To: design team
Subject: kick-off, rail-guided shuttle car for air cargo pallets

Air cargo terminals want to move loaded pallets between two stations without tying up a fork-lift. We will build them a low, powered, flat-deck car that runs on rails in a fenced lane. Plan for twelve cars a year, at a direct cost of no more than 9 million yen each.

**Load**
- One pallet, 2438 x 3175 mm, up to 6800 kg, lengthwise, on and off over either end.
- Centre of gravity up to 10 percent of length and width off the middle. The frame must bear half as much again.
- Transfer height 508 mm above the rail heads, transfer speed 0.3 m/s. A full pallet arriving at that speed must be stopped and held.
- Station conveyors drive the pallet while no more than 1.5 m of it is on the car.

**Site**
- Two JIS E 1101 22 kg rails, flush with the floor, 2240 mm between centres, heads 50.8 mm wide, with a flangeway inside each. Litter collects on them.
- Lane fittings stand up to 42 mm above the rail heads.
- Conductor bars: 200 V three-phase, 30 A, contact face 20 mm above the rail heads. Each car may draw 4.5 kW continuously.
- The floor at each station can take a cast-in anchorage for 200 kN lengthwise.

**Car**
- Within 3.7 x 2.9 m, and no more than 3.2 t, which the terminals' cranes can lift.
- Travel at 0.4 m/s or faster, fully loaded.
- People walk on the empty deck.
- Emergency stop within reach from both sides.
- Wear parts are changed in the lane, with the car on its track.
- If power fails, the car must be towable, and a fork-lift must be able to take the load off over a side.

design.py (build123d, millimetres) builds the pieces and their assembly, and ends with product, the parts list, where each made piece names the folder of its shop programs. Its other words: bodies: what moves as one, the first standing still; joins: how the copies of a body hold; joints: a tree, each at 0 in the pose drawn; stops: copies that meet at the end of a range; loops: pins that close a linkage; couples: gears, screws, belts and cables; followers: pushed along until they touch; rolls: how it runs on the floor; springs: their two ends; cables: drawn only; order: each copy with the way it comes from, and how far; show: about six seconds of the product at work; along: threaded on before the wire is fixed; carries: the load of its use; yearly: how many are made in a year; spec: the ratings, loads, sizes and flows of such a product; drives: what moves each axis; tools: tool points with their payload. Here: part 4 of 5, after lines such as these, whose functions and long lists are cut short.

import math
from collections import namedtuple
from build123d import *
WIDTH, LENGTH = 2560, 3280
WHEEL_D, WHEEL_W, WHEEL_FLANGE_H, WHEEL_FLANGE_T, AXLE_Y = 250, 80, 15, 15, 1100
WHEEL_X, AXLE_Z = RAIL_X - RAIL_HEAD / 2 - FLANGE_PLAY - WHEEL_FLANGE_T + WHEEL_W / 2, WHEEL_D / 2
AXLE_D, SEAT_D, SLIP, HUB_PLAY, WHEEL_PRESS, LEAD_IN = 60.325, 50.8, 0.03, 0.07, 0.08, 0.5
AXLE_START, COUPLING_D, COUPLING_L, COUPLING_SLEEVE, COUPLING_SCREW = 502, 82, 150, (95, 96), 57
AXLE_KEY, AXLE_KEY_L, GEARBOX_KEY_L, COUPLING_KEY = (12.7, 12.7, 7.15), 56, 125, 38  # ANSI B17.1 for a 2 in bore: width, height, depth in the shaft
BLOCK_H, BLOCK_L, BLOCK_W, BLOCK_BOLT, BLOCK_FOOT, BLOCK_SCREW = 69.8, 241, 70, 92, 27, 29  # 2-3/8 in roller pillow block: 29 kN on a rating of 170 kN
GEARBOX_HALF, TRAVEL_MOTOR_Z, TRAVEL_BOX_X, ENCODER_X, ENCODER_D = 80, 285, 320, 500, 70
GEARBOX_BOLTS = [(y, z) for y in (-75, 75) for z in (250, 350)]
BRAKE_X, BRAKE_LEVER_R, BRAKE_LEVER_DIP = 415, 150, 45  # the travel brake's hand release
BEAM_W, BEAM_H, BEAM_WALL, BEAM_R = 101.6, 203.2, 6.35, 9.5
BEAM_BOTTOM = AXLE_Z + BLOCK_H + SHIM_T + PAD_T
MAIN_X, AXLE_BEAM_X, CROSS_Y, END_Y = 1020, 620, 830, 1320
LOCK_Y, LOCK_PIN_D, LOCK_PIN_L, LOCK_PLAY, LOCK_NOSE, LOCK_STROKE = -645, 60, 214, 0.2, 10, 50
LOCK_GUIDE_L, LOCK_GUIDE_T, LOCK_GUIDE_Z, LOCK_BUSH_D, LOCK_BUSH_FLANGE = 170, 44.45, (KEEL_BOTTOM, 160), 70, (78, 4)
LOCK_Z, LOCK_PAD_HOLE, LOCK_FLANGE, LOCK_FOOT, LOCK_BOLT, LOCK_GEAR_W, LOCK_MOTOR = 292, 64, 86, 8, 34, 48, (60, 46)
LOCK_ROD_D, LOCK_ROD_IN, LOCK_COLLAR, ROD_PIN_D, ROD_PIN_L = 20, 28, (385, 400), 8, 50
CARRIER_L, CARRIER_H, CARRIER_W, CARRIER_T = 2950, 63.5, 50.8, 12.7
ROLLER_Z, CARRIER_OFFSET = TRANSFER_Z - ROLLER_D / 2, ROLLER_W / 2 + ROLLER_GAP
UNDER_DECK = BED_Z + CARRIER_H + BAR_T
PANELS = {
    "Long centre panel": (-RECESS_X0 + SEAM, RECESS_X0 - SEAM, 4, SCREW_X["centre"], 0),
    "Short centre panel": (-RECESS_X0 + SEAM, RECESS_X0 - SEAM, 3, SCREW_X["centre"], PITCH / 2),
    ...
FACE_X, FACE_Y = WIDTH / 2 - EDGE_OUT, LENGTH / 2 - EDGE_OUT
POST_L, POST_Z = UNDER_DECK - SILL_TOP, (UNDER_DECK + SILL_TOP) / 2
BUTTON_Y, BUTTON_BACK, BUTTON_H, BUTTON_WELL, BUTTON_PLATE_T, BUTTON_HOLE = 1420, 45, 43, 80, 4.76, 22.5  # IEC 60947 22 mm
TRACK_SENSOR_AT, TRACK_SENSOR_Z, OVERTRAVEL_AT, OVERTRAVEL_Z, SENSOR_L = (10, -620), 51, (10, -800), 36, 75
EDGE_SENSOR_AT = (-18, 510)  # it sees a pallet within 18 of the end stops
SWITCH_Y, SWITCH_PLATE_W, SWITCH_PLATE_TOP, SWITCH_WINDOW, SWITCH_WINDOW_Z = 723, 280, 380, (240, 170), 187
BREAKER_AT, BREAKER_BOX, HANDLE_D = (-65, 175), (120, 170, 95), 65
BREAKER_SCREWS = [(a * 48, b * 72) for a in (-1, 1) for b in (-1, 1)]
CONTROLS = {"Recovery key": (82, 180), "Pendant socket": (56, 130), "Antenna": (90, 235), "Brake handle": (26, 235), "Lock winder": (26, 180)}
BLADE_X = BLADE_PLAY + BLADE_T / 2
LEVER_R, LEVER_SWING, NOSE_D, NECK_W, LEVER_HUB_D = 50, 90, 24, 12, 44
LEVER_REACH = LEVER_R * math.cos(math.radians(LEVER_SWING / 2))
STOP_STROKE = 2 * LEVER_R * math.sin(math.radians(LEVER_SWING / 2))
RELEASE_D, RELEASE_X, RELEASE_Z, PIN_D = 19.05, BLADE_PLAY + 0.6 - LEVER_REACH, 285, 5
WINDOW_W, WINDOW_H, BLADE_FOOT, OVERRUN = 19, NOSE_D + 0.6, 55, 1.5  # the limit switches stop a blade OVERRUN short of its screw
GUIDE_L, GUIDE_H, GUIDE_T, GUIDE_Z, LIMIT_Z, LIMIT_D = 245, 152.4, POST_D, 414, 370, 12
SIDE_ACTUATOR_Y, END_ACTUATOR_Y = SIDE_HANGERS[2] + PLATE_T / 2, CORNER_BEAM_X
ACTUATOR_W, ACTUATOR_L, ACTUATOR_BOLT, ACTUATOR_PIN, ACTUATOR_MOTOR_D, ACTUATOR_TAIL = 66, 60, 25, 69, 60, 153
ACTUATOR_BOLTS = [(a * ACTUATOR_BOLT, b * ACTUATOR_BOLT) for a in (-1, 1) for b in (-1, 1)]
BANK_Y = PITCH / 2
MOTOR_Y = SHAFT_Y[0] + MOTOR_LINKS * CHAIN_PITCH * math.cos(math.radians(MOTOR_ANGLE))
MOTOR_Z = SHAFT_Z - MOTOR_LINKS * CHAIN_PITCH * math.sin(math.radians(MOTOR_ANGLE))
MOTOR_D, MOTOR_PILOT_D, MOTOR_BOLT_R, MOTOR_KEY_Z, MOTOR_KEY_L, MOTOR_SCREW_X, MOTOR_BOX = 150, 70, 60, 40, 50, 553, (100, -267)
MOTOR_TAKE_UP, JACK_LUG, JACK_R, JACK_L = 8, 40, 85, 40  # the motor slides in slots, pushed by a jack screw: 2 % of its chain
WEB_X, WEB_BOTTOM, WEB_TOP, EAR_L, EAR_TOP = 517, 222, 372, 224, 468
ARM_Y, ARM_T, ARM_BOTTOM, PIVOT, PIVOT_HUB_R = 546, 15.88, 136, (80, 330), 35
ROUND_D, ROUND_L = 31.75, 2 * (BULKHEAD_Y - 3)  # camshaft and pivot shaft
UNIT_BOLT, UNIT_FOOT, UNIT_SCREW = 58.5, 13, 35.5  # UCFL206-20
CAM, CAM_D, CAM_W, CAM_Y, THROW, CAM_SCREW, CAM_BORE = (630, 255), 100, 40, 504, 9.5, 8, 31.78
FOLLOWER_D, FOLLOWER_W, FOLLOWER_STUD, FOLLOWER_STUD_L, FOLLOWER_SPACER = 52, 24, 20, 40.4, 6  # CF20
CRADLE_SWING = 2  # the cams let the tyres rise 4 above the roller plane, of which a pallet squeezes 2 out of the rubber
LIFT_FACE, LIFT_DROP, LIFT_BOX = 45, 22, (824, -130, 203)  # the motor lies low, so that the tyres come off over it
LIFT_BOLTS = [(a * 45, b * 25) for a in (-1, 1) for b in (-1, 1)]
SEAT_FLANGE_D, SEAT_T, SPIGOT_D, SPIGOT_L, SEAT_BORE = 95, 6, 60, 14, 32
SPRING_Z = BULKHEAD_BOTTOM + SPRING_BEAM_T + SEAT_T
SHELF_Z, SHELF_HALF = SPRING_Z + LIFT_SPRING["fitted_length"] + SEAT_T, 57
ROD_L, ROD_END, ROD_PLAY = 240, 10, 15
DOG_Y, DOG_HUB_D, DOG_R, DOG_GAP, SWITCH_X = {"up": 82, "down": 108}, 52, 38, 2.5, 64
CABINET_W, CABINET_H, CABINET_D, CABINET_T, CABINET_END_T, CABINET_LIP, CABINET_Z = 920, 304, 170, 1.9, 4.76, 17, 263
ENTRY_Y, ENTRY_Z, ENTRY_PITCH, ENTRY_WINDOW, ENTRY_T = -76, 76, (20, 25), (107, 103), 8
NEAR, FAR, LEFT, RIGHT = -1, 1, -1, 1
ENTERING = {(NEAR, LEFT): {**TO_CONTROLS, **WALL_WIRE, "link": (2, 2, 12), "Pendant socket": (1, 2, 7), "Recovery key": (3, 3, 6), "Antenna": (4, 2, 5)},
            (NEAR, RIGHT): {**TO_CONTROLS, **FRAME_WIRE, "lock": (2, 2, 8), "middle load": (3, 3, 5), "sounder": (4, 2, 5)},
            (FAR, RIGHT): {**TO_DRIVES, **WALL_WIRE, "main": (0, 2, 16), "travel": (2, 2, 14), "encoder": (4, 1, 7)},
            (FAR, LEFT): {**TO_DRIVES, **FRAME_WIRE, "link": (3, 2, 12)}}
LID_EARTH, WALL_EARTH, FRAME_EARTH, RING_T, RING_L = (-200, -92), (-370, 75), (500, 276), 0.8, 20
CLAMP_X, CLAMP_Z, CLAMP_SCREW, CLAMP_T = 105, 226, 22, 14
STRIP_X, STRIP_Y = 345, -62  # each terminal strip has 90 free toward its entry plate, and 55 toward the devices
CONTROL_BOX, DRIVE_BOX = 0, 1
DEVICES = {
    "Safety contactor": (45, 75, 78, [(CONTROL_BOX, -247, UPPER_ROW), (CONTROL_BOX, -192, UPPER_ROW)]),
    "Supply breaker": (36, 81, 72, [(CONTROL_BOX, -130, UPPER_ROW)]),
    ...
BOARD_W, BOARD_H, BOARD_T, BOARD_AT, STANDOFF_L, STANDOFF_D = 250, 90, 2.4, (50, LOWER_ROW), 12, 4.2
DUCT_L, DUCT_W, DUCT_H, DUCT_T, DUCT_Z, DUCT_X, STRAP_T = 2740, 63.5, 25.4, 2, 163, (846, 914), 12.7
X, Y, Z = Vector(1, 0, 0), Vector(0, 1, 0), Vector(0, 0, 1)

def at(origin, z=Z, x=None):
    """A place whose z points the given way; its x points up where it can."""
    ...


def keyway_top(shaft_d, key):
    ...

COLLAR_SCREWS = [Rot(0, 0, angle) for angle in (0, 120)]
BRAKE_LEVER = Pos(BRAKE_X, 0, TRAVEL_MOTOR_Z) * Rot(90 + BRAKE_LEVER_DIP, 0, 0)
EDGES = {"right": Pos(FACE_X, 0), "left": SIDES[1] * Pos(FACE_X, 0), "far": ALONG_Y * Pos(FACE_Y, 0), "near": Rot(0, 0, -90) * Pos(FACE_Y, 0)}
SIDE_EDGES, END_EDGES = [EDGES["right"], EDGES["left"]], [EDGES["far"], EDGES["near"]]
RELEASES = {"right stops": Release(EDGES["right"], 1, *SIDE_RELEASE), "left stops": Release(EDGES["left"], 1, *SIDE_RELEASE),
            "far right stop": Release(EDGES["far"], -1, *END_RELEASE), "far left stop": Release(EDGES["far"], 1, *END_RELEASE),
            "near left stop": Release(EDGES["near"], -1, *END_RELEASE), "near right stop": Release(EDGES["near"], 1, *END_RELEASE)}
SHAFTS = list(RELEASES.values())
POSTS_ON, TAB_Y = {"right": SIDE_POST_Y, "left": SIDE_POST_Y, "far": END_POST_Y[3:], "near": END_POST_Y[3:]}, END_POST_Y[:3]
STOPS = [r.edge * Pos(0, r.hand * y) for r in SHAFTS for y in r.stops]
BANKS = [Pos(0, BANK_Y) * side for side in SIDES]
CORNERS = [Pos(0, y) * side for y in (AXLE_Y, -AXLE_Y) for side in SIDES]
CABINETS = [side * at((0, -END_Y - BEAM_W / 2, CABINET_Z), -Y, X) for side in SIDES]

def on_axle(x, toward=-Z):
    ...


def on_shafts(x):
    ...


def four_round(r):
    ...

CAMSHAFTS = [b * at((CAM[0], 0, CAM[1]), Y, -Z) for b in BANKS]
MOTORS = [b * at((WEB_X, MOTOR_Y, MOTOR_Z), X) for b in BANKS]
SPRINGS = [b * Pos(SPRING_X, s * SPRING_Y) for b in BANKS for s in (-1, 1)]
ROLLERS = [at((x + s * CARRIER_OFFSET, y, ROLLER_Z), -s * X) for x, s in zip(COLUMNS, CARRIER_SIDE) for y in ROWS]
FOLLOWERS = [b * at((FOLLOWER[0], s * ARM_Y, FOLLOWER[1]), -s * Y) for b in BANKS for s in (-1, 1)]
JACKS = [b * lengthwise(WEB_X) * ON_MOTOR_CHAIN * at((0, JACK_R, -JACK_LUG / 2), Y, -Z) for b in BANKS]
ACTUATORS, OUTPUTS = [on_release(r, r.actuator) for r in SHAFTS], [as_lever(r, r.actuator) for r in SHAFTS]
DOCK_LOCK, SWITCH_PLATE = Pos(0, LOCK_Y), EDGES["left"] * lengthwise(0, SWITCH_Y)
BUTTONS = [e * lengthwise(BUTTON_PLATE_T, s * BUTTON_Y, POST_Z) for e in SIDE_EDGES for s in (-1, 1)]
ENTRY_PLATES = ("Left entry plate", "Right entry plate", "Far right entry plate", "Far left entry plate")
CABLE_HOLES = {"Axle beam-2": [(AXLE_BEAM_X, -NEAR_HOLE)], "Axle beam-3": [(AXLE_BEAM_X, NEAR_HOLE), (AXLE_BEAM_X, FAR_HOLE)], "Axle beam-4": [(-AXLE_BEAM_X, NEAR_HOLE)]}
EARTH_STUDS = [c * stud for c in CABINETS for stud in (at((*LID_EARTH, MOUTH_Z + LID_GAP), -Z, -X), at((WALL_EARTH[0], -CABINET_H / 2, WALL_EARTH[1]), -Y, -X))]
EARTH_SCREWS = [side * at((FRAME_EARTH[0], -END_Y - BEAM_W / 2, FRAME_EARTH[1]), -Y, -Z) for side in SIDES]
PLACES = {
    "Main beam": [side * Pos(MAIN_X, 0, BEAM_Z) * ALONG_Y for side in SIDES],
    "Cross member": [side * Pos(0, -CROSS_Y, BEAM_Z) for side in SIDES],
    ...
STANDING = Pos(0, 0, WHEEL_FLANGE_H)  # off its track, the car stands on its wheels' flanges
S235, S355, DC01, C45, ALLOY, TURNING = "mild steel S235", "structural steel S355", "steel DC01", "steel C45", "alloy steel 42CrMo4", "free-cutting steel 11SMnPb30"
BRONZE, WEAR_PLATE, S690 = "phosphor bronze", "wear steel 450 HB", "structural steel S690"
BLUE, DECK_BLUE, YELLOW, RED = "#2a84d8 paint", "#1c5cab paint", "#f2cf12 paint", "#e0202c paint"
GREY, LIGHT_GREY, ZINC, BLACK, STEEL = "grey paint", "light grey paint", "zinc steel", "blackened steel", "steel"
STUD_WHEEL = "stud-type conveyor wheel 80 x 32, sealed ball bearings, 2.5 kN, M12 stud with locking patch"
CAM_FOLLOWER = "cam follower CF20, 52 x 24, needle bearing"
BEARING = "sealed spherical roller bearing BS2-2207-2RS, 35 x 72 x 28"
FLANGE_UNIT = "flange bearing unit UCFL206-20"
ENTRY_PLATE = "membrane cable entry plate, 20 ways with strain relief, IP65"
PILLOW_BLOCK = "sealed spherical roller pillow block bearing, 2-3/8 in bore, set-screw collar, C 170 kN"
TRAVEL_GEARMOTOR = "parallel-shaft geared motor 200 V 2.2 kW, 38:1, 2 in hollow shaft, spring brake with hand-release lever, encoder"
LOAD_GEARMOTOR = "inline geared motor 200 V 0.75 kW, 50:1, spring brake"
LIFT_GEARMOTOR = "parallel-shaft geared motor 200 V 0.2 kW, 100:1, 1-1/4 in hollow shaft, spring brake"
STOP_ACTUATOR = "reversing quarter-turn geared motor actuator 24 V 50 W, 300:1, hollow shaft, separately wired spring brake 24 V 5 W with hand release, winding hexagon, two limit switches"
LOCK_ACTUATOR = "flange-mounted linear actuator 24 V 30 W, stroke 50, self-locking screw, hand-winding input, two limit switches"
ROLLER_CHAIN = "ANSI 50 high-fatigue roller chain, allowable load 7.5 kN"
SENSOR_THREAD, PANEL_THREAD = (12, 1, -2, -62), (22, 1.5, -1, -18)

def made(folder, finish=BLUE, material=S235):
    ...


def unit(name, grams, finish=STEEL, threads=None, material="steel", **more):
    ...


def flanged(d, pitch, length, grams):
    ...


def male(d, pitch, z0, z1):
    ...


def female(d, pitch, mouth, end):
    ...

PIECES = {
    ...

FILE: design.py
    "Long outer panel": made("long_outer_panel", DECK_BLUE),
    "Short outer panel": made("short_outer_panel", DECK_BLUE),
    "Right wheel panel": made("right_wheel_panel", DECK_BLUE),
    "Left wheel panel": made("left_wheel_panel", DECK_BLUE),
    "Deck screw": {"bought": "ISO10642 M6x16"},
    "End skirt": made("end_skirt", YELLOW),
    "Middle skirt": made("middle_skirt", YELLOW),
    "Corner skirt": made("corner_skirt", YELLOW),
    "Switch skirt": made("switch_skirt", YELLOW),
    "Seam strap": made("seam_strap", ZINC),
    "End skirt screw": {"bought": "ISO7380 M6x10", "finish": ZINC},
    "Side skirt screw": {"bought": "ISO7380 M6x10", "finish": ZINC},
    "Shim": made("shim", ZINC, DC01),
    "Carrier": made("carrier"),
    "Service carrier": made("service_carrier"),
    "Bar screw": {"bought": "ISO10642 M6x20"},
    "Carrier bolt": flanged(6, 1, 25, 8),
    "Deck bar": made("deck_bar"),
    "Odd rib": made("odd_rib"),
    "Even rib": made("even_rib"),
    "Roller": unit(STUD_WHEEL, 750, "blackened steel"),
    "Roller stud": unit(STUD_WHEEL, 130, threads=[male(12, 1.75, 0, -CARRIER_T)]),
    "Stop blade": made("stop_blade", RED, WEAR_PLATE),
    "Limit screw": {"bought": "ISO4026 M12x25"},
    "Stop lever": made("stop_lever", ZINC, S355),
    "Lever pin": unit("ISO 8752 spring pin 5x44", 4, BLACK),
    "Side release shaft": made("side_release_shaft", STEEL, C45),
    "End release shaft": made("end_release_shaft", STEEL, C45),
    "Shaft bush": made("shaft_bush", "bronze", BRONZE),
    "Stop actuator": unit(STOP_ACTUATOR, 2300, GREY, [female(6, 1, (u, v, 0), (u, v, 14)) for u, v in ACTUATOR_BOLTS]),
    "Stop actuator output": unit(STOP_ACTUATOR, 300),
    "Output pin": unit("ISO 8752 spring pin 5x30", 3, BLACK),
    "Actuator screw": {"bought": "ISO4762 M6x25"},
    "Cradle web": made("cradle_web"),
    "Cradle arm": made("cradle_arm"),
    "Cradle brace": made("cradle_brace"),
    "Thrust ring": made("thrust_ring", ZINC, DC01),
    "Pivot shaft": made("pivot_shaft", BLUE, S355),
    "Spring shelf": made("spring_shelf"),
    "Lower spring seat": made("spring_seat"),
    "Upper spring seat": made("spring_seat"),
    "Lift spring": made("lift_spring", BLACK, "spring steel"),
    "Guide rod": {"bought": f"ROD M16x{ROD_L}"},
    "Rod jam nut": {"bought": "ISO4035 M16", "finish": BLUE, "material": "steel"},
    "Rod locknut": {"bought": "ISO7040 M16"},
    "Flange unit": unit(FLANGE_UNIT, 620, GREY, material="cast iron"),
    "Flange insert": unit(FLANGE_UNIT, 300, threads=[female(6, 1, (0, 22, UNIT_SCREW), (0, ROUND_D / 2, UNIT_SCREW))]),
    "Flange insert screw": {"bought": "ISO4026 M6x6"},
    "Flange unit screw": flanged(12, 1.75, 25, 42),
    "Camshaft": made("camshaft", STEEL, C45),
    "Lift cam": made("lift_cam", STEEL, C45),
    "Cam key": unit("ANSI B17.1 square key 1/4 in, 36 long, round ends", 11),
    "Cam screw": {"bought": "ISO4026 M8x16"},
    "Cam follower": unit(CAM_FOLLOWER, 280),
    "Cam follower stud": unit(CAM_FOLLOWER, 190, threads=[male(FOLLOWER_STUD, 1.5, 19 - FOLLOWER_STUD_L, -FOLLOWER_STUD_L)]),
    "Follower spacer": unit("steel spacer 32 x 20.5 x 6", 22, ZINC),
    "Follower nut": unit("all-metal locknut M20x1.5", 62, ZINC, [female(FOLLOWER_STUD, 1.5, (0, 0, 0), (0, 0, 16))]),
    "Switch dog": made("switch_dog", ZINC),
    "Dog screw": {"bought": "ISO4026 M6x10"},
    "Lift gearmotor": unit(LIFT_GEARMOTOR, 11000, GREY, [female(8, 1.25, (x, LIFT_FACE, z), (x, LIFT_FACE - 16, z)) for x, z in LIFT_BOLTS]),
    "Lift gearmotor output": unit(LIFT_GEARMOTOR, 800),
    "Lift key": unit("ANSI B17.1 square key 1/4 in, 70 long, round ends", 22),
    "Lift screw": flanged(8, 1.25, 25, 17),
    "Cartridge": made("cartridge", BLUE, C45),
    "Cartridge screw": {"bought": "ISO4762 M8x25"},
    "Bearing outer ring": unit(BEARING, 340),
    "Bearing inner ring": unit(BEARING, 180),
    "Bearing spacer": made("bearing_spacer", STEEL, TURNING),
    "Circlip": unit("DIN 472 circlip 72x2.5", 17, BLACK, material="spring steel", flexible=True),
    "Wheel shaft": made("wheel_shaft", STEEL, C45),
    "Wheel key": unit("DIN 6885 A parallel key 10x8x125", 77),
    "Double sprocket": unit("ANSI 50 double-single sprocket, 18 hardened teeth, bore 35 with keyway", 1150, BLACK),
    "Wheel core": made("wheel_core", BLACK, S355),
    "Tyre": made("tyre", "black rubber", "rubber NR"),
    "Wheel washer": made("wheel_washer", ZINC),
    "Wheel lock washer": unit("DIN 25201 wedge-lock washer M12", 2, ZINC),
    "Wheel bolt": {"bought": "ISO4017 M12x30"},
    "Load gearmotor": unit(LOAD_GEARMOTOR, 23000, GREY, [female(8, 1.25, tuple(p.position), tuple(p.position - 18 * Z)) for p in four_round(MOTOR_BOLT_R)]),
    "Load gearmotor shaft": unit(LOAD_GEARMOTOR, 900),
    "Motor screw": flanged(8, 1.25, 25, 17),
    "Motor key": unit("DIN 6885 A parallel key 10x8x50", 30),
    "Motor sprocket": unit("ANSI 50 sprocket, 18 hardened teeth, bore 35 with keyway", 920, BLACK, [female(8, 1.25, (30, 0, MOTOR_SCREW_X - WEB_X), (21, 0, MOTOR_SCREW_X - WEB_X))]),
    "Sprocket screw": {"bought": "ISO4026 M8x10"},
    "Wheel chain": unit(ROLLER_CHAIN + ", 54 links", 890, BLACK),
    "Motor chain": unit(ROLLER_CHAIN + ", 46 links", 760, BLACK),
    "Chain rider": unit("round chain rider 36 x 51, UHMW polyethylene on a steel core, M12", 150, "black plastic", [female(12, 1.75, (0, 0, 0), (0, 0, 24))]),
    "Rider bolt": flanged(12, 1.75, 30, 46),
    "Jack lug": made("jack_lug"),
    "Jack screw": {"bought": f"ISO4017 M10x{JACK_L}"},
    "Jack nut": {"bought": "ISO4035 M10"},
    "Chain cover": made("chain_cover", BLUE, DC01),
    "Cover screw": {"bought": "ISO7380 M6x10"},
    "Motor guard": made("motor_guard", BLUE, DC01),
    "Guard screw": {"bought": "ISO7380 M6x10"},
    "Half axle": made("half_axle", STEEL, ALLOY),
    "Travel wheel": made("travel_wheel", BLACK, ALLOY),
    "Travel wheel key": unit("ANSI B17.1 square key 1/2 in, 56 long, round ends", 67),
    "Axle washer": made("axle_washer", ZINC),
    "Axle lock washer": unit("DIN 25201 wedge-lock washer M16", 7, ZINC),
    "Axle bolt": {"bought": "ISO4017 M16x40"},
    "Pillow block": unit(PILLOW_BLOCK, 5400, GREY, material="cast iron"),
    "Pillow insert": unit(PILLOW_BLOCK, 1400, threads=[female(10, 1.5, *((turn * Pos(-r, 0, BLOCK_SCREW)).position for r in (38, AXLE_D / 2))) for turn in COLLAR_SCREWS]),
    "Pillow insert screw": {"bought": "ISO4026 M10x10"},
    "Block shim": made("block_shim", ZINC, DC01),
    "Pillow bolt": flanged(16, 2, 45, 110),
    "Centre shaft": made("centre_shaft", STEEL, C45),
    "Coupling": unit("double-engagement gear coupling, 2 in bores with 1/2 in keyways, 1100 N m", 4600, BLACK,
                     [female(10, 1.5, *((r, 0, s * COUPLING_SCREW) for r in (COUPLING_D / 2, keyway_top(SEAT_D, AXLE_KEY)))) for s in (-1, 1)]),
    "Coupling key": unit("ANSI B17.1 square key 1/2 in, 56 long, round ends", 67),
    "Coupling screw": {"bought": "ISO4026 M10x12"},
    "Travel gearmotor": unit(TRAVEL_GEARMOTOR, 56000, GREY, [female(12, 1.75, (-GEARBOX_HALF, y, z), (24 - GEARBOX_HALF, y, z)) for y, z in GEARBOX_BOLTS]),
    "Travel gearmotor output": unit(TRAVEL_GEARMOTOR, 3000),
    "Gearbox key": unit("ANSI B17.1 square key 1/2 in, 125 long, round ends", 155),
    "Gearbox bolt": flanged(12, 1.75, 30, 46),
    "Dock lock": unit(LOCK_ACTUATOR, 1800, GREY),
    "Dock lock rod": unit(LOCK_ACTUATOR, 400),
    "Dock lock pin": made("dock_lock_pin", STEEL, ALLOY),
    "Rod pin": unit(f"ISO 8752 spring pin {ROD_PIN_D}x{ROD_PIN_L}", 12, BLACK),
    "Lock bush": made("lock_bush", "bronze", BRONZE),
    "Lock bolt": {"bought": "ISO4762 M8x20"},
    "Cabinet": made("cabinet", LIGHT_GREY, DC01),
    "Cabinet end": made("cabinet_end", LIGHT_GREY),
    "Cabinet frame": made("cabinet_frame", LIGHT_GREY),
    "Cabinet lid": made("cabinet_lid", LIGHT_GREY, DC01),
    "Lid gasket": made("lid_gasket", "black rubber", "foam"),
    "Lid screw": {"bought": "ISO7045 M4x10"},
    "Lid spacer": unit("steel spacer 7 x 4.3 x 3", 0.6, ZINC),
    "Earth stud": {"bought": "STUD M6x16"},
    "Ring terminal": unit("crimp ring terminal M6 for 6 mm2 earth wire", 3, "copper", material="copper"),
    "Earth nut": {"bought": "ISO7040 M6"},
    "Earth screw": {"bought": "ISO4762 M6x8"},
    "Chassis plate": made("chassis_plate", ZINC),
    "Drive chassis plate": made("drive_chassis_plate", ZINC),
    "Chassis stud": {"bought": "STUD M6x25"},
    "Chassis spacer": unit("steel spacer 14 x 6.4 x 6", 6, ZINC),
    "Chassis nut": {"bought": "ISO7040 M6"},
    "Sealing washer": unit("bonded sealing washer M6, steel with a rubber lip", 1, ZINC),
    "Cabinet screw": {"bought": "ISO4762 M6x12"},
    "Safety contactor": unit("contactor, 4-pole 200 V 32 A, 24 V coil, mirror contacts", 420, "light grey plastic", material="PC-ABS V0"),
    "Travel breaker": unit("miniature circuit breaker, 3-pole 200 V 20 A", 350, "light grey plastic", material="PC-ABS V0"),
    "Load breaker": unit("miniature circuit breaker, 3-pole 200 V 10 A", 350, "light grey plastic", material="PC-ABS V0"),
    "Lift breaker": unit("miniature circuit breaker, 3-pole 200 V 6 A", 350, "light grey plastic", material="PC-ABS V0"),
    "Supply breaker": unit("miniature circuit breaker, 2-pole 200 V 6 A", 230, "light grey plastic", material="PC-ABS V0"),
    "Lift starter": unit("hybrid reversing motor starter 200 V 2.4 A, 22.5 wide, electronic overload with remote reset, 24 V inputs", 290, "light grey plastic", material="PC-ABS V0"),
    "Power supply": unit("power supply 200 V AC to 24 V DC 20 A 480 W", 1200, "grey plastic", material="PC-ABS V0"),
    "Travel inverter": unit("inverter 200 V 2.2 kW 11 A, with brake output and encoder input", 1500, "dark grey plastic", material="PC-ABS V0"),
    "Load inverter": unit("inverter 200 V 0.75 kW 5 A, with brake output", 900, "dark grey plastic", material="PC-ABS V0"),
    "Safety relay": unit("two-channel safety relay 24 V, monitored start", 200, "yellow plastic", material="PC-ABS V0"),
    "Reset relay": unit("coupling relay in a socket, 24 V coil with diode, one NO contact", 70, "light grey plastic", material="PC-ABS V0"),
    "Control breaker": unit("miniature circuit breaker 24 V DC 3 A", 110, "light grey plastic", material="PC-ABS V0"),
    "Braking resistor": unit("aluminium-housed braking resistor 60 ohm, with thermal switch", 220, "aluminium", material="aluminium 6063-T6"),
    "Controller": unit("programmable controller 24 V, 48 inputs, 32 outputs, wireless link with antenna socket", 800, "dark grey plastic", material="PC-ABS V0"),
    "Terminal strip": unit("three-deck terminal strip 32 A with earth rail", 600, "grey plastic", material="PC-ABS V0"),
    "Device screw": {"bought": "ISO7045 M4x10"},
    "Interface board": made("interface_board", "green", "FR4"),
    "Standoff": {"bought": f"STANDOFF M3x{STANDOFF_L}"},
    "Board screw": {"bought": "ISO7045 M3x8"},
    **{name: unit(f"{ENTRY_PLATE}, {len(ways)} pierced", 140, "black plastic", material="PA6-GF30 V0") for name, ways in zip(ENTRY_PLATES, ENTERING.values())},
    "Entry screw": {"bought": "ISO7045 M4x12"},
    "Outlet filter": unit("outlet filter 120 mm, IP54", 110, "light grey plastic", material="PC-ABS V0"),
    "Filter fan": unit("filter fan 120 mm, 24 V 7 W, 120 m3/h, IP54", 380, "light grey plastic", material="PC-ABS V0"),
    "Vent screw": {"bought": "ISO7045 M4x12"},
    "Grommet": unit("rubber grommet for a 22 hole, bore 15", 3, "black rubber", material="rubber NBR"),
    "Cable clamp": unit("cable clamp for 12 mm cable, M6 fixing", 12, "black plastic", material="PA6"),
    "Clamp screw": {"bought": "ISO4762 M6x25"},
    "Collector": unit("four-pole sprung current collector 200 V 40 A", 2400, "black plastic", material="PA6-GF30 V0"),
    "Sounder": unit("travel alarm sounder 24 V 2 W", 350, "red plastic", material="PC-ABS V0"),
    "Underside screw": {"bought": "ISO4762 M6x12"},
    "Cam switch": unit("inductive proximity switch M12, 4 mm range, 24 V PNP", 35, "nickel", [male(*SENSOR_THREAD)], material="brass C360"),
    "Cam switch nut": {"bought": "ISO4035 M12x1", "finish": BLUE, "material": "steel"},
    "Load sensor": unit("diffuse photoelectric sensor M12, 24 V PNP", 35, "nickel", [male(*SENSOR_THREAD)], material="brass C360"),
    "Load sensor nut": {"bought": "ISO4035 M12x1", "finish": BLUE, "material": "steel"},
    "Track sensor": unit("magnetic track switch M12, 24 V PNP", 35, "nickel", [male(*SENSOR_THREAD)], material="brass C360"),
    "Track sensor nut": {"bought": "ISO4035 M12x1", "finish": BLUE, "material": "steel"},
    "Edge sensor": unit("diffuse photoelectric sensor M12, 24 V PNP", 35, "nickel", [male(*SENSOR_THREAD)], material="brass C360"),
    "Edge sensor nut": {"bought": "ISO4035 M12x1", "finish": BLUE, "material": "steel"},
    "Overtravel switch": unit("plunger safety limit switch M12, two positively opening NC contacts and one NO, 24 V", 45, "nickel", [male(*SENSOR_THREAD)], material="brass C360"),
    "Overtravel switch nut": {"bought": "ISO4035 M12x1", "finish": BLUE, "material": "steel"},
    "Main breaker": unit("enclosed earth-leakage circuit breaker and isolator, 3-pole 200 V 30 A, padlockable rotary handle, IP65", 1500, "grey plastic",
                         [female(6, 1, (x, y, 0), (x, y, -12)) for x, y in BREAKER_SCREWS], material="PC-ABS V0"),
    "Breaker screw": {"bought": "ISO7380 M6x16", "finish": ZINC},
    "Recovery key": unit("key switch 22 mm, two positions, three NO contacts, 24 V", 80, "nickel", [male(*PANEL_THREAD)], material="PA6-GF30 V0"),
    "Brake handle": unit("turn-to-lock T-handle for a 22 mm hole and a pull cable in a 7 mm conduit", 150, "black plastic", [male(*PANEL_THREAD)]),
    "Lock winder": unit("remote winding head with a 13 mm hexagon, for a 22 mm hole and a flexible drive in a 12 mm casing", 150, ZINC, [male(*PANEL_THREAD)]),
    "Pendant socket": unit("12-pole panel socket 22 mm with cap, 24 V, IP67", 40, "black plastic", [male(*PANEL_THREAD)], material="PA6-GF30 V0"),
    "Antenna": unit("2.4 GHz dome antenna for a 22 mm hole, IP67", 80, "black plastic", [male(*PANEL_THREAD)], material="PA6-GF30 V0"),
    "Control nut": unit("panel nut M22x1.5", 4, "black plastic", [female(22, 1.5, (0, 0, 0), (0, 0, 6))], material="PA6-GF30 V0"),
    "Stop button": unit("emergency stop button 22 mm, two NC contacts, 24 V", 60, "red plastic", [male(*PANEL_THREAD)], material="PA6-GF30 V0"),
    "Stop button nut": unit("panel nut M22x1.5", 4, "black plastic", [female(22, 1.5, (0, 0, 0), (0, 0, 6))], material="PA6-GF30 V0"),
}


def every(*names):
    return [f"{name}-{k + 1}" for name in names for k in range(len(PLACES[name]))]


def share(k, of, *names):
    """The k-th of so many equal shares of each piece's copies."""
    return [copy for name in names for n in [len(PLACES[name]) // of] for copy in every(name)[k * n:(k + 1) * n]]


def one(name, k=0):
    return f"{name}-{k + 1}"


def spot_on(place, *p):
    return [round(v, 3) for v in (place * Pos(*p)).position]


def point(place, *p):
    return spot_on(STANDING * place, *p)


def way(place, v):
    return [round(c, 6) for c in (place * Pos(v)).position - place.position]


def hinge(name, on, place, **more):
    return {"name": name, "type": "hinge", "on": on, "moves": name, "at": point(place, 0, 0, 0), "axis": way(place, Z), **more}


def put(items, comes_from=None, travel=None):
    step = {"put": [items] if isinstance(items, str) else list(items)}
    return {**step, "from": list(comes_from), "travel": travel} if travel else step


def led(items, *moves):
    """The moves count from their place outward."""
    return {"put": list(items), "path": [list(move) for move in moves]}


def group(name, steps, comes_from, travel):
    return [{"group": name, "steps": steps}, put("@" + name, comes_from, travel)]


def screwed(names, travel=40):
    """Each screw comes along its own axis; those that point alike go in one step."""
    ways = {}
    for copy in names:
        name, _, k = copy.rpartition("-")
        ways.setdefault(tuple(way(PLACES[name][int(k) - 1], Z)), []).append(copy)
    return [put(alike, axis, travel) for axis, alike in ways.items()]


def joined(how, firsts, seconds):
    return [[a, b, how] for a, b in zip(firsts, seconds, strict=True)]


def all_to(how, firsts, seconds):
    return [[a, b, how] for a in firsts for b in seconds]


bodies, joints, joins, order = {"frame": []}, [], [], []
stops, loops, couples, followers, springs, drives = [], [], [], [], [], []

# ---- Frame: MIG fillet welds, painted as a whole
MEMBERS = ["End member-1", "Cross member-1", "Cross member-2", "End member-2"]
joins += all_to("weld", every("Main beam"), MEMBERS + every("Bulkhead"))
joins += all_to("weld", share(0, 2, "Axle beam"), MEMBERS[:2]) + all_to("weld", share(1, 2, "Axle beam") + every("Gearbox mount"), MEMBERS[2:])
joins += joined("weld", every("Bearing pad"), [c for n, k in zip((2, 3, 1, 0), (0, 1, 0, 1)) for c in (one("Axle beam", n), one("Main beam", k))])
joins += all_to("weld", every("Spring beam"), every("Bulkhead")) + joined("weld", every("Lift mount"), every("Main beam"))
joins += joined("weld", every("Towing eye"), [one("Main beam", k) for k in (0, 1, 1, 0)])
joins += joined("weld", every("Duct strap"), MEMBERS + MEMBERS[::-1]) + joined("weld", every("Switch bracket"), every("Lift mount"))
joins += all_to("weld", every("Side sill"), every("End sill")) + all_to("weld", every("Side rim"), every("End rim")) + all_to("weld", every("Switch plate"), ["Side beam-2", "Side sill-2"])
joins += all_to("weld", every("Keel"), every("Lock guide", "Lock pad") + MEMBERS[:2] + ["Bulkhead-1"])
joins += all_to("weld", every("Spine"), every("Bulkhead")) + all_to("weld", every("Knee"), ["Bulkhead-2", "Cross member-2"])
# Welded nuts hold the guide rods and the sensors both ways; each is tapped through with its plate
joins += joined("weld", every("Rod jam nut", "Cam switch nut"), [one(name, k) for name in ("Spring beam", "Switch bracket") for k in (0, 0, 1, 1)])
joins += joined("weld", every("Edge sensor nut", "Track sensor nut", "Overtravel switch nut"), every("End beam", "Side sill", "Side sill"))
for k in range(2):
    joins += all_to("weld", share(k, 2, "Duct"), share(k, 2, "Duct strap")) + all_to("weld", share(k, 2, "Lower spring seat"), [one("Spring beam", k)])
    joins += all_to("weld", share(k, 2, "Side hanger"), [one("Main beam", k), one("Side beam", k)]) + all_to("weld", share(k, 2, "Button plate"), [one("Side beam", k)])
    joins += all_to("weld", share(k, 2, "Doubler"), [one("End member", 1 - k)]) + all_to("weld", share(k, 2, "Lifting eye"), [one("Cross member", k)])
    joins += all_to("weld", share(2 * k, 4, "Skirt tab"), [one("End beam", k)]) + all_to("weld", share(2 * k + 1, 4, "Skirt tab"), [one("End sill", k)])
for k, side in enumerate((0, 1, 1, 0)):
    inner, outer = share(k, 4, "End hanger")
    posts = [copy for copy, post in zip(every("Post")[-8:], PLACES["Post"][-8:]) if (post.position - STOPS[k - 4].position).length < WIDTH / 2]
    joins += all_to("weld", [inner, outer], [one("Doubler", k), one("Stop beam", k), every("Blade guide")[k - 4]]) + [[inner, one("End beam", k // 2), "weld"]]
    joins += all_to("weld", [one("Corner beam", k)], [outer, one("Main beam", side), one("Side beam", side), one("End rim", k // 2), *posts])
order += [put("Main beam-1"), put(MEMBERS, -X, 30), put("Main beam-2", -X, 30), put(every("Axle beam", "Gearbox mount", "Doubler"), Z, 220), put(every("Knee"), -Y, 40),
          *group("lock box", [put("Keel-1"), put(every("Lock guide", "Lock pad"), X, 30), put("Keel-2", X, 30)], -Z, 220),
          put(every("Bulkhead", "Lift mount"), Z, 360), put(every("Spine"), Z, 220), put(every("Switch bracket"), Z, 60), *screwed(every("Cam switch nut"), 15),
          put(every("Spring beam", "Bearing pad", "Duct strap", "Towing eye"), -Z, 60), put(every("Lower spring seat", "Lifting eye"), Z, 40), put(every("Rod jam nut"), -Z, 15), put(every("Duct"), Y, 3000),
          put(every("Side hanger", "End hanger"), Z, 200), put(every("Side beam"), Z, 160), put(every("Stop beam", "Corner beam", "End beam"), Z, 160),
          put(every("Edge sensor nut"), -Z, 15)]
for n, (edge, place) in enumerate(EDGES.items()):
    kind = "Side" if n < 2 else "End"
    guides = [copy for copy, stop in zip(every("Blade guide"), [r.edge for r in SHAFTS for _ in r.stops]) if stop is place]
    posts = [copy for copy, post in zip(every("Post"), [e for e in EDGES for _ in POSTS_ON[e]]) if post == edge]
    joins += all_to("weld", (guides + posts if n < 2 else []) + [one(f"{kind} rim", n % 2)], [one(f"{kind} beam", n % 2)]) + all_to("weld", posts, [one(f"{kind} sill", n % 2)])
    order += [put(guides + posts, way(place, X), 40)]
order += [put(every("Side sill"), -Z, 30), *(led(share(k, 2, "Track sensor nut", "Overtravel switch nut"), 15 * Z, way(edge, 60 * X)) for k, edge in enumerate(SIDE_EDGES)), put(every("End sill"), -Z, 30), put(share(0, 2, "Skirt tab"), Y, 45), put(share(1, 2, "Skirt tab"), -Y, 45), put(share(0, 2, "Button plate"), X, 45),
          put(share(1, 2, "Button plate") + every("Switch plate"), -X, 45), put(every("Side rim"), Z, 30), put(every("End rim"), Z, 30)]

# ---- Running gear
HALF_AXLE = ("Half axle", "Travel wheel", "Travel wheel key", "Axle washer", "Axle lock washer", "Axle bolt", "Pillow insert", "Pillow insert screw")


def half_axle_steps(k):
    out = Vector(way(CORNERS[k], X))
    blocks = list(zip(share(k, 4, "Pillow block"), share(k, 4, "Pillow insert")))
    return [put(one("Half axle", k)), put(blocks[1], out, 180), put(blocks[0], -out, 180), *screwed(share(k, 4, "Pillow insert screw"), 20), put(one("Travel wheel key", k), -Z, 20),
            put(one("Travel wheel", k), out, 80), put(one("Axle washer", k), out, 20), put(one("Axle lock washer", k), out, 20), *screwed([one("Axle bolt", k)], 50),
            put(share(k, 4, "Block shim"), Z, 10)]


joins += joined("press", every("Travel wheel"), every("Half axle"))
bodies["travel"] = share(0, 2, *HALF_AXLE) + every("Centre shaft", "Coupling", "Coupling key", "Coupling screw", "Travel gearmotor output", "Gearbox key")
joints.append(hinge("travel", "frame", CORNERS[0] * on_axle(0)))
drives.append({"joint": "travel", "by": ["Travel gearmotor-1", "Travel gearmotor output-1"], "rated": 500, "peak": 750, "speed": 229, "brake": True})
axle_steps = [put("Centre shaft-1"), put(["Gearbox key-1", "Coupling key-1", "Coupling key-3"], -Z, 20), put(every("Travel gearmotor", "Travel gearmotor output"), X, 600)]
for k in range(2):
    out = Vector(way(CORNERS[k], X))
    axle_steps += [put(one("Coupling", k), out, 90), *group(f"driven half axle {k + 1}", half_axle_steps(k) + [put(one("Coupling key", 2 * k + 1), -Z, 20)], out, 90)]
order += group("driven axle", axle_steps + screwed(every("Coupling screw"), 20), -Z, 400)
for k, name in ((2, "right idler"), (3, "left idler")):
    bodies[name] = share(k, 4, *HALF_AXLE)
    joints.append(hinge(name, "frame", Pos(0, -AXLE_Y) * on_axle(WHEEL_X if k == 2 else -WHEEL_X)))
    order += group(name + " axle", half_axle_steps(k), -Z, 260)
order += screwed(every("Pillow bolt", "Gearbox bolt"), 50)
order += [put(every("Rail sweeper"), -Z, 20), *(led(share(k, 2, "Sweeper screw"), 30 * Z, way(edge, 60 * X)) for k, edge in enumerate(END_EDGES)),
          *(led([bush], 50 * Z, 127 * Y, -230 * Z) for bush in every("Lock bush")),
          *group("lock", [put("Dock lock pin-1"), put(every("Dock lock", "Dock lock rod"), Z, 40), put("Rod pin-1", -Y, 60)], Z, 370), *screwed(every("Lock bolt"))]
# The pin drops into the station's socket, and takes the pull of the friction wheels and the blow of a pallet on the stops.
joins += joined("press", every("Lock bush"), every("Lock guide")) + [["Rod pin-1", "Dock lock pin-1", "press"]]
bodies["dock lock"] = every("Dock lock pin", "Dock lock rod", "Rod pin")
joints.append({"name": "dock lock", "type": "slide", "on": "frame", "moves": "dock lock", "at": point(DOCK_LOCK, 0, 0, LOCK_GUIDE_Z[1]), "axis": [0, 0, -1], "range": [0, LOCK_STROKE]})
stops += [{"joint": "dock lock", "at": end, "between": every("Dock lock rod", "Dock lock")} for end in (0, LOCK_STROKE)]
drives.append({"joint": "dock lock", "by": every("Dock lock", "Dock lock rod"), "rated": 400, "peak": 650, "speed": 30, "brake": True})

# ---- Drive banks: springs press each cradle up, and its cams push it down
SPINDLE = ("Wheel shaft", "Bearing inner ring", "Bearing spacer", "Wheel key", "Double sprocket", "Wheel core", "Tyre", "Wheel washer", "Wheel lock washer", "Wheel bolt")
order += [put(every("Guide rod"), Z, 40), put(every("Lift spring"), Z, 220)]

for n, (side, bank) in enumerate(zip(("right", "left"), BANKS)):
    mine = lambda *names: share(n, 2, *names)
    out, along = Vector(way(bank, X)), Vector(way(bank, Y))
    cradle, cam, load = f"{side} cradle", f"{side} lift cam", f"{side} load drive"
    units, inserts, insert_screws = mine("Flange unit"), mine("Flange insert"), mine("Flange insert screw")
    bodies[cradle] = mine("Cradle web", "Cradle arm", "Cradle brace", "Pivot shaft", "Thrust ring", "Spring shelf", "Upper spring seat", "Cam follower stud", "Follower spacer", "Follower nut", "Cartridge", "Cartridge screw",
                          "Bearing outer ring", "Circlip", "Load gearmotor", "Motor screw", "Wheel chain", "Motor chain", "Chain cover", "Cover screw", "Motor guard", "Guard screw",
                          "Chain rider", "Rider bolt", "Jack lug", "Jack screw", "Jack nut") + inserts[:2] + insert_screws[:2]
    bodies[cam] = mine("Camshaft", "Lift cam", "Cam key", "Cam screw", "Lift gearmotor output", "Lift key", "Switch dog", "Dog screw") + inserts[2:] + insert_screws[2:]
    bodies[load] = mine("Load gearmotor shaft", "Motor key", "Motor sprocket", "Sprocket screw")
    joints += [hinge(cradle, "frame", bank * at((PIVOT[0], 0, PIVOT[1]), -Y), range=[0, CRADLE_SWING]), hinge(cam, "frame", CAMSHAFTS[n], range=[0, 180]), hinge(load, cradle, MOTORS[n])]
    followers.append({"joint": cradle, "between": [mine("Cam follower")[0], mine("Lift cam")[0]], "toward": 1})
    drives += [{"joint": cam, "by": mine("Lift gearmotor", "Lift gearmotor output"), "rated": 105, "peak": 190, "speed": 90, "brake": True},
               {"joint": load, "by": mine("Load gearmotor", "Load gearmotor shaft"), "rated": 220, "peak": 330, "speed": 172, "brake": True}]
    joins += all_to("weld", mine("Cradle arm"), mine("Cradle web", "Cradle brace", "Pivot shaft")) + all_to("weld", mine("Spring shelf", "Jack lug", "Cradle brace"), mine("Cradle web"))
    joins += joined("weld", mine("Spring shelf"), mine("Cradle arm")) + joined("weld", mine("Upper spring seat"), mine("Spring shelf"))
    steps = [put(mine("Cradle web")), put(mine("Spring shelf", "Jack lug", "Cradle brace"), -out, 30), put(mine("Upper spring seat"), -Z, 30), put(mine("Cradle arm")[0], -along, 30), put(mine("Cradle arm")[1], along, 30),
             put(mine("Pivot shaft"), along, 1250), put(mine("Load gearmotor", "Load gearmotor shaft"), -out, 90), *screwed(mine("Motor screw")), put(mine("Motor key"), Z, 15),
             put(mine("Motor sprocket"), out, 50), *screwed(mine("Sprocket screw"), 15),
             *group(f"{side} jack", [put(mine("Jack screw")), put(mine("Jack nut"), way(JACKS[n], -Z), 35)], way(JACKS[n], Z), 30)]
    for k in range(2):
        follower, spring = 2 * n + k, SPRINGS[2 * n + k]
        bodies[f"{side} follower {k + 1}"] = [one("Cam follower", follower)]
        joints.append(hinge(f"{side} follower {k + 1}", cradle, FOLLOWERS[follower] * Pos(0, 0, FOLLOWER_W / 2)))
        springs.append({"copy": one("Lift spring", follower), "from": ["frame", point(spring, 0, 0, SPRING_Z)], "to": [cradle, point(spring, 0, 0, SHELF_Z - SEAT_T)]})
        steps += [put([one("Cam follower", follower), one("Cam follower stud", follower)], way(FOLLOWERS[follower], Z), 45), *screwed([one("Follower spacer", follower)], 30), *screwed([one("Follower nut", follower)], 25)]
    for k in range(4):
        m, wheel = 4 * n + k, f"{side} wheel {k + 1}"
        its = lambda *names: share(m, 8, *names)
        bodies[wheel] = its(*SPINDLE)
        joints.append(hinge(wheel, cradle, on_shafts(WEB_X)[m]))
        couples.append({"follows": wheel, "drive": f"{side} wheel {k}" if k else load, "between": [one("Double sprocket", m), one("Double sprocket", m - 1) if k else one("Motor sprocket", n)],
                        "belt": one("Wheel chain", 3 * n + k - 1) if k else one("Motor chain", n)})
        joins += all_to("press", its("Bearing outer ring"), its("Cartridge")) + all_to("press", its("Bearing inner ring"), its("Wheel shaft"))
        joins += [[*its("Circlip", "Cartridge"), "snap"], [*its("Tyre", "Wheel core"), "overmould"]]
        rings = list(zip(its("Bearing outer ring"), its("Bearing inner ring")))
        steps += group(wheel + " spindle", [put(its("Cartridge")), put(rings[1], -out, 90), put(its("Bearing spacer"), -out, 60), put(rings[0], -out, 45), put(its("Circlip"), -out, 15),
                                            put(its("Wheel shaft"), -out, 240), put(its("Wheel key"), Z, 15)], -out, 180)
        steps += [*screwed(its("Cartridge screw"), 30), put(its("Double sprocket"), out, 160)]
    steps += [{"put": [loop], "in_place": "wound"} for loop in mine("Wheel chain", "Motor chain")]  # closed by a connecting link
    steps += [put(mine("Chain rider"), out, 60), *screwed(mine("Rider bolt")), put(mine("Motor guard"), out, 70), *screwed(mine("Guard screw"), 15)]
    for m in range(4 * n, 4 * n + 4):
        steps += group(f"friction wheel {m + 1}", [put(one("Wheel core", m)), {"put": [one("Tyre", m)], "in_place": "poured"}], out, 110)  # pressed and cured in a mould
    steps += [put(mine("Wheel washer"), out, 15), put(mine("Wheel lock washer"), out, 15), *screwed(mine("Wheel bolt"))]
    cam_steps = [put(mine("Camshaft")), put(mine("Lift key"), -Z, 15), put(mine("Lift gearmotor", "Lift gearmotor output"), -along, 680), put(mine("Switch dog"), along, 540),
                 *screwed(mine("Dog screw"), 15), put(mine("Cam key"), -Z, 15)]
    for k, s in enumerate((-1, 1)):
        steps += [*[put(ring, s * along, 50) for ring in share(2 * n + k, 4, "Thrust ring")], put([units[k], inserts[k]], s * along, 50)]
        cam_steps += [put(mine("Lift cam")[k], s * along, 110), put([units[k + 2], inserts[k + 2]], s * along, 50)]
    steps += screwed(insert_screws[:2], 12) + group(f"{side} camshaft", cam_steps + screwed(mine("Cam screw") + insert_screws[2:], 20), out, 200)
    order += group(f"{side} bank", steps, Z, 450) + screwed(mine("Rod locknut"))  # the nuts draw the springs down until the bearings are bolted, and are then backed off
    for screw, place in zip(mine("Flange unit screw"), PLACES["Flange unit screw"][8 * n:]):
        order.append(led([screw], way(place, 26 * Z), (-400 if abs(place.position.X) < WEB_X and place.position.Z < PIVOT[1] else 300) * Z))
    order += [led(mine("Lift screw"), 90 * along, -320 * Z), put(mine("Cam switch"), out, 45)]

# ---- Cabinets, collector and sensors
joins += all_to("press", every("Standoff"), every("Chassis plate")) + joined("snap", every("Grommet"), [beam for beam, spots in CABLE_HOLES.items() for _ in 2 * spots])


def earth_steps(k):
    out = Vector(way(EARTH_STUDS[k], Z))
    return [put(one("Earth stud", k), -out, 20), put(one("Ring terminal", k), out, 20), put(one("Earth nut", k), out, 20)]


# A cabinet and its lid pass straight under the end beam; with that end's two skirts off, every screw and terminal faces the fitter.
for n, (kind, cabinet) in enumerate(zip(("control", "drive"), CABINETS)):
    out, right = Vector(way(cabinet, Z)), Vector(way(cabinet, X))
    mine = lambda *names: [copy for name in names for copy, place in zip(every(name), PLACES[name]) if place.position.dot(out) > 0]
    lid_stud, wall_stud = mine("Earth stud")
    joins += all_to("weld", mine("Cabinet end"), mine("Cabinet", "Cabinet frame")) + [[*mine("Cabinet frame", "Cabinet"), "weld"]]
    joins += all_to("press", mine("Chassis stud") + [wall_stud], mine("Cabinet")) + [[lid_stud, *mine("Cabinet lid"), "press"]]
    chassis_steps = [put("Chassis plate-1"), put(every("Standoff"), -out, 15)] if n == CONTROL_BOX else [put("Drive chassis plate-1")]
    chassis_steps += [put(mine(*DEVICES, "Interface board"), out, 30), *screwed(mine("Device screw", "Board screw"), 15)]
    cabinet_steps = [put(mine("Cabinet")), put(mine("Cabinet end"), out, 20), put(mine("Cabinet frame"), out, 20), put(mine("Chassis stud"), -out, 30), *earth_steps(2 * n + 1),
                     put(mine(ENTRY_PLATES[2 * n], "Outlet filter"), -right, 20), put(mine(ENTRY_PLATES[2 * n + 1], "Filter fan"), right, 20), *screwed(mine("Entry screw", "Vent screw"), 15),
                     put(mine("Chassis spacer"), out, 180), *group(f"{kind} chassis", chassis_steps, out, 180), *screwed(mine("Chassis nut"), 20)]
    order += [put(mine("Ring terminal")[-1], out, 10), put(mine("Earth screw"), out, 15), *group(f"{kind} switchgear", cabinet_steps, out, 300), put(mine("Sealing washer"), out, 180),
              *screwed(mine("Cabinet screw"), 180), put(mine("Lid gasket"), out, 110), put(mine("Lid spacer"), out, 8),
              *group(f"{kind} lid", [put(mine("Cabinet lid")), *earth_steps(2 * n)], out, 120), *screwed(mine("Lid screw"), 12)]
order += [put(every("Collector", "Sounder"), -Z, 50), *screwed(every("Underside screw"), 20), put(every("Track sensor", "Overtravel switch"), Z, 40), put(every("Edge sensor"), -Z, 60),
          *screwed(every("Grommet"), 12), put(every("Cable clamp"), -Y, 20), *screwed(every("Clamp screw"), 30),
          led(every("Main breaker"), 54 * X, -280 * Z), *screwed(every("Breaker screw"), 20), put(every(*CONTROLS), -X, 50), *screwed(every("Control nut"), 50)]

# ---- Stops: the actuators drive the blades up and down, and their brakes hold them there
# Before an end opens, the friction wheels back the pallet 10 off its blades. The side stops sink for a wide load, and for a fork-lift that takes a load off a stranded car:
# without current, the skirt comes off, and the actuator is wound by its hexagon with its brake's lever held.
for n, (release, shaft) in enumerate(RELEASES.items()):
    at_blades = lambda name: every(name)[sum(len(r.stops) for r in SHAFTS[:n]):][:len(shaft.stops)]
    first_hanger = sum(len(r.hangers) for r in SHAFTS[:n])
    bushes, hangers = (names[first_hanger:][:len(shaft.hangers)] for names in (every("Shaft bush"), every("Side hanger", "End hanger")))
    bar, pins, actuator = every("Side release shaft", "End release shaft")[n], at_blades("Lever pin") + [one("Output pin", n)], [one("Stop actuator", n), one("Stop actuator output", n)]
    out, along = Vector(way(shaft.edge, X)), Vector(way(ACTUATORS[n], Z))
    bodies[release] = [bar, *at_blades("Stop lever"), *pins, actuator[1]]
    joints.append(hinge(release, "frame", shaft.edge * at((RELEASE_X, shaft.hand * sum(shaft.ends) / 2, RELEASE_Z), Y), range=[0, LEVER_SWING]))
    drives.append({"joint": release, "by": actuator, "rated": 33, "peak": 55, "speed": 60, "brake": True})
    joins += joined("press", bushes, hangers) + all_to("press", pins, [bar]) + joined("press", pins, at_blades("Stop lever") + actuator[1:])
    for copy, screw, y in zip(at_blades("Stop blade"), at_blades("Limit screw"), shaft.stops):
        blade, place = "blade " + copy.rpartition("-")[2], shaft.edge * Pos(0, shaft.hand * y)
        bodies[blade] = [copy]
        joints.append({"name": blade, "type": "slide", "on": "frame", "moves": blade, "at": point(place, BLADE_X, 0, GUIDE_Z), "axis": [0, 0, -1], "range": [-OVERRUN, round(STOP_STROKE + OVERRUN, 2)]})
        stops += [{"joint": blade, "at": end, "between": [copy, screw]} for end in joints[-1]["range"]]
        loops.append({"between": [blade, release], "type": "slot", "at": point(place, RELEASE_X + LEVER_REACH, 0, RELEASE_Z + STOP_STROKE / 2), "axis": way(place, Y), "along": list(out)})
    screws, from_below = share(n, len(SHAFTS), "Actuator screw"), (-60 * out, -340 * Z)
    order += [put(at_blades("Stop blade"), Z, 330), *screwed(at_blades("Limit screw"), 30)]
    if n < 2:
        order += [put(bushes, -along, 20), put(actuator, -out, 72), *screwed(screws, 30), led(at_blades("Stop lever"), -26 * out, 95 * along, from_below[1])]
    else:
        order += [led(bushes, -20 * along, *from_below), led(actuator, *from_below), led(screws, -30 * along, *from_below), led(at_blades("Stop lever"), *from_below)]
    order += [put(bar, along, shaft.ends[1] - shaft.ends[0] + 20), put(pins, list((Z - out).normalized()), 46)]

# ---- Roller bed, deck and skirts
joins += all_to("weld", every("Deck bar"), every("Carrier")) + joined("weld", every("Load sensor nut"), [one("Deck bar", k) for k in (1, 4, 8)])
joins += joined("weld", every("Odd rib", "Even rib"), [one("Deck bar", k) for k in (4, 4, 6, 6, 5, 5, 7, 7)])
bed_steps = [put("Deck bar-5"), put(every("Carrier"), -Z, 30), put([bar for bar in every("Deck bar") if bar != "Deck bar-5"], Z, 30), put(every("Odd rib", "Even rib"), Z, 100), put(every("Load sensor nut"), -Z, 15),
             put(every("Service carrier"), -Z, 90), *screwed(every("Bar screw"), 25)]
for k, place in enumerate(ROLLERS):
    bodies[f"roller {k + 1}"] = [one("Roller", k)]
    joints.append(hinge(f"roller {k + 1}", "frame", place * Pos(0, 0, CARRIER_OFFSET)))
    bed_steps.append(put([one("Roller", k), one("Roller stud", k)], way(place, Z), 20))
order += [put(every("Shim"), Z, 20)] + group("roller bed", bed_steps + [put(every("Load sensor"), -Z, 20)], Z, 170) + screwed(every("Carrier bolt"), 30)
order += [put(every("Chain cover"), Z, 150), *screwed(every("Cover screw"), 15), put(every(*PANELS), Z, 30), *screwed(every("Deck screw"), 20)]
for k, place in enumerate(BUTTONS):
    out = Vector(way(place, Z))
    order += [put(one("Stop button", k), out, 50), put(one("Stop button nut", k), -out, 50), put(every("Corner skirt", "Switch skirt")[k], out, 20)]
STRAP_SCREWS = [share(k, 4, "End skirt screw")[-2] for k in (0, 2)]
order += [put("Middle skirt-1", X, 20), put("Middle skirt-2", -X, 20)]
for k, out in enumerate((Y, -Y)):
    order += group(f"strapped skirt {k + 1}", [put(one("End skirt", 2 * k)), put(one("Seam strap", k), -out, 10), *screwed([STRAP_SCREWS[k]], 15)], out, 20)
    order.append(put(one("End skirt", 2 * k + 1), out, 20))
order += screwed([screw for screw in every("Side skirt screw", "End skirt screw") if screw not in STRAP_SCREWS], 15)

# Supply rails
#   200 V three-phase and earth, 30 A: conductor bars, collector, main breaker in the left skirt, control cabinet; 16 mm cables of 5.5 mm2 cores.
#   200 V drive rail, 30 A: through three poles of both safety contactors in series, and a 16 mm cable in the right duct, to the branch breakers in the drive cabinet;
#     11 mm bundles of 5.5 mm2. The motors' brakes hang on it too.
#   24 V, 20 A: power supply, fed ahead of the contactors through its 6 A breaker; 6 mm bundle of 1.5 mm2.
#   24 V actuator rail, 15 A: from the power supply through the fourth pole of both safety contactors to the interface board's fuse; 2.5 mm2.
#     At most four actuators run at once: 9.2 A with their brakes, 14.8 A at the current limit.
#   24 V control rail, 3 A: from the power supply through the control breaker to the controller, safety relay, sensors, sounder and both fans.
#   Earth: the strips' rails on the chassis plates. At each end frame, cabinet and lid have a wire each, and each motor has a core of its cable.
# Loads and inputs
#   Travel motor, 9 A (14 A peak), and brake: 20 A breaker, travel inverter with its braking resistor; 8 mm bundles and 14 mm cable of 2.5 mm2 cores. Encoder: the same inverter, 7 mm screened cable.
#   Load motors, 3.7 A (6 A peak) each, and brakes: a 10 A breaker and a load inverter each; 7 mm bundles and 12 mm cables of 1.5 mm2 cores.
#   Lift motors, 1.2 A each, and brakes: a 6 A breaker, one lift starter each; 6 mm bundles and 10 mm cables of 1 mm2 cores.
#   The inverters' and starters' commands and fault contacts, and the drive cabinet's fan: a screened 12 mm link of 25 cores in the left duct.
#   Six stop actuators, 2.1 A each, and the dock lock, 1.3 A: one H-bridge of the interface board each, limited to 3.5 A, with a 4 mm lead from two controller outputs.
#     Their limit switches: controller inputs, which end each move. The lock's screw locks itself, and needs no brake; 8 mm cable.
#   Six stop brakes, 0.2 A each: a switched 24 V output of the interface board each, behind its own 0.5 A resettable fuse, and on while either of the channel's inputs is. For 0.1 s before
#     and after a move the controller sets both, which lifts the brake with the motor shorted. 9 mm cables: two 1.5 mm2 cores for the motor, two of 0.5 for the brake, three for the switches.
#   Four cam switches, three load sensors, two edge sensors, two track switches: controller inputs. Sounder, 0.1 A: controller output. 5 mm cables.
#     The last load sensor slows a pallet to 0.05 m/s; the edge sensors see it home, and see it gone. The friction wheels stay up and braked while the car travels.
#   Antenna: the controller's radio, 5 mm coaxial lead. Cabinet fans, 0.3 A each: control rail, 4 mm cables.
#   Four stop buttons and two overtravel switches: two channels in series to the safety relay, which drops both contactors; a 6 mm cable each.
#     Every brake closes, so the blades stay where they are. Each overtravel switch's third contact tells the controller which end was overrun.
# Reset. The car has no reset button. With the gates shut the bars feed the controller and its radio, but the contactors stay open. The button outside the fence
#   is sent by radio; a controller output then pulses the reset relay, whose contact lies in the safety relay's monitored start input, in series with both mirror contacts.
# Recovery
#   From an overtravel ramp: with the lane dead, the fitter turns the recovery key (6 mm cable), plugs in the pendant (7 mm cable), takes it out on its lead and shuts the gate.
#     In each channel a contact of the key, in series with one of the pendant's enabling switch, bridges the overtravel switches, and never a stop button.
#     The key's third contact bars automatic running: after a reset the pendant jogs the car at 0.05 m/s, and only away from the ramp.
#   Without current: the lock winder draws the pin through its flexible drive, the brake handle holds the travel brake off through its pull cable, and the car is towed.
# Outside the ducts the cables are tied to the frame; the ties and the motors' own glands are not drawn
POWER, SIGNAL, SAFETY, EARTH, CONDUIT = "black rubber", "grey plastic", "yellow plastic", "green plastic", "black plastic"
CROSSING_Z, FAN_X, FAN_Y = (DUCT_Z + DUCT_H + BEAM_BOTTOM) / 2, 720, 1450
# Each cable's lane in the ducts: its x, and how high it lies on the others
LANES = {"lift": (822, 0), "load": (834, 0), "travel": (826, 10), "main": (849, 0), "side stops": (862, 0), "far stop": (871, 0), "encoder": (891, 0), "edge": (891, 0), "up": (898, 0),
         "down": (904, 0), "track": (910, 0), "end load": (916, 0), "middle load": (922, 0), "Pendant socket": (922, 0), "sounder": (928, 0), "Antenna": (928, 0), "far button": (936, 0),
         "lock": (901, 5), "Recovery key": (901, 5), "overtravel": (922, 7), "link": (936, 6)}
STRIP_W, STRIP_H, STRIP_D, _ = DEVICES["Terminal strip"]


def cable(d, finish, corners, ends_on="frame", bend=4):
    """Straight runs between the corners, with bends of so many diameters' radius where there is room."""
    spots = [Vector(c) + STANDING.position for c in corners]
    legs = [b - a for a, b in zip(spots, spots[1:])]
    ways = [leg.normalized() for leg in legs]
    need = [0] + [bend * d * math.tan(math.radians(a.get_angle(b)) / 2) for a, b in zip(ways, ways[1:])] + [0]
    room = [min(1, (leg.length - 1) / (a + b + 1e-9)) for leg, a, b in zip(legs, need, need[1:])]
    through = [(spots[0], ways[0])]
    for k in range(1, len(legs)):
        back = need[k] * min(room[k - 1], room[k])
        through += [(spots[k] - back * ways[k - 1], ways[k - 1]), (spots[k] + back * ways[k], ways[k])] if back > 0.5 else []
    through = [["frame", [round(c, 1) for c in p], [round(c, 4) for c in v]] for p, v in through + [(spots[-1], ways[-1])]]
    through[-1][0] = ends_on
    return {"d": d, "finish": finish, "through": through}


def way_out(end, side, name):
    """From a terminal strip straight out through its entry plate, as on the right side."""
    row, column, _ = ENTERING[end, side][name]
    y, z = end * (END_Y + BEAM_W / 2 + ENTRY_Z + (column - 1.5) * ENTRY_PITCH[1]), CABINET_Z + ENTRY_Y + (row - 2) * ENTRY_PITCH[0]
    return [(STRIP_X + STRIP_W / 2, y, z), (FRAME_EARTH[0], y, z)]


def into_duct(end, side, name):
    """The same, and on to the head of its lane."""
    x, raised = LANES[name]
    z = DUCT_Z + DUCT_T + ENTERING[end, side][name][2] / 2 + raised + 0.5
    return way_out(end, side, name) + [(FAN_X, end * FAN_Y, z), (x, end * FAN_Y, z)]


def from_strip(side, name, finish, rest, end=NEAR, ends_on="frame"):
    """A cable from a terminal strip. None keeps a coordinate, and the left side mirrors x."""
    corners = way_out(end, side, name)
    for corner in rest:
        corners.append(tuple(last if c is None else c for c, last in zip(corner, corners[-1])))
    return cable(ENTERING[end, side][name][2], finish, [(side * x, y, z) for x, y, z in corners], ends_on)


def field(side, name, finish, leave_y, rest, rise=False, end=NEAR, ends_on="frame"):
    """A cable that runs along its lane of a duct to leave_y. With rise it climbs over the duct's wall there."""
    d = ENTERING[end, side][name][2]
    lane = [(None, leave_y + end * 14 * d, None), (None, leave_y + end * 6.5 * d, CROSSING_Z)] if rise else []
    return from_strip(side, name, finish, into_duct(end, side, name)[2:] + lane + [(None, leave_y, None)] + rest, end, ends_on)


def between_cabinets(side, name, finish):
    return from_strip(side, name, finish, into_duct(NEAR, side, name)[2:] + into_duct(FAR, side, name)[::-1])


ACTUATOR_SIDE = RELEASE_X - ACTUATOR_MOTOR_D / 2 + 0.5
SIDE_ACTUATOR, END_ACTUATOR = SIDE_ACTUATOR_Y + ACTUATOR_L / 2, END_ACTUATOR_Y + ACTUATOR_L / 2
SENSOR_TAIL, SWITCH_TAIL, BUTTON_TAIL = UNDER_DECK - 0.5 - SENSOR_L, CAM[0] + DOG_R + DOG_GAP + SENSOR_L, FACE_X + BUTTON_PLATE_T - BUTTON_BACK
EDGE_SENSOR_Y, BREAKER_Y, SUPPLY_Y, LOCK_MOTOR_Y = FACE_Y + EDGE_SENSOR_AT[0], -SWITCH_Y - BREAKER_AT[0], -CROSS_Y - 75, LOCK_Y + LOCK_MOTOR[0]
WALL_RING, FRAME_RING = (spot_on(e, RING_L, 0, 3) for e in (EARTH_STUDS[1], EARTH_SCREWS[0]))
BEHIND = {name: (-SWITCH_Y - y, z) for name, (y, z) in CONTROLS.items()}
BRAKE_EYE = spot_on(CORNERS[0] * BRAKE_LEVER, -6, 0, BRAKE_LEVER_R)
cables = []
for s, side in ((RIGHT, "right"), (LEFT, "left")):
    box_y = BANK_Y + s * (MOTOR_Y + MOTOR_BOX[0])
    slack = [(-640, CROSSING_Z), (-540, CLAMP_Z), (-410, CLAMP_Z), (-320, 160), (box_y - 120, 160), (box_y, MOTOR_Z)]
    to_button = [(1130, None, None), (None, None, POST_Z), (BUTTON_TAIL, None, None)]
    cables += [
        field(s, "load", POWER, -640, [(CLAMP_X, y, z) for y, z in slack] + [(WEB_X + MOTOR_BOX[1], None, None)], True, FAR, f"{side} cradle"),
        field(s, "lift", POWER, BANK_Y + s * LIFT_BOX[1], [(None, None, LIFT_BOX[2])], end=FAR),
        field(s, "side stops", POWER, s * SIDE_ACTUATOR, [(FACE_X + ACTUATOR_SIDE, None, None)], True),
        field(s, "far stop", POWER, FAN_Y + 10, [(END_ACTUATOR, FAN_Y + 50, None), (None, FACE_Y + ACTUATOR_SIDE, None)]),
        from_strip(s, "near stop", POWER, [(END_ACTUATOR, None, None), (None, -FACE_Y - ACTUATOR_SIDE, None)]),
        *[field(s, end, SIGNAL, BANK_Y + s * y, [(None, None, CAM[1]), (SWITCH_TAIL, None, None)]) for end, y in DOG_Y.items()],
        field(s, "track", SIGNAL, s * TRACK_SENSOR_AT[1], [(FACE_X + TRACK_SENSOR_AT[0], None, None), (None, None, TRACK_SENSOR_Z + SENSOR_L)], True),
        field(s, "far button", SAFETY, BUTTON_Y, to_button),
        from_strip(s, "near button", SAFETY, [(FAN_X, -BUTTON_Y, CROSSING_Z)] + to_button),
        field(s, "overtravel", SAFETY, s * OVERTRAVEL_AT[1], [(FACE_X + OVERTRAVEL_AT[0], None, None), (None, None, OVERTRAVEL_Z + SENSOR_L)], True),
    ]
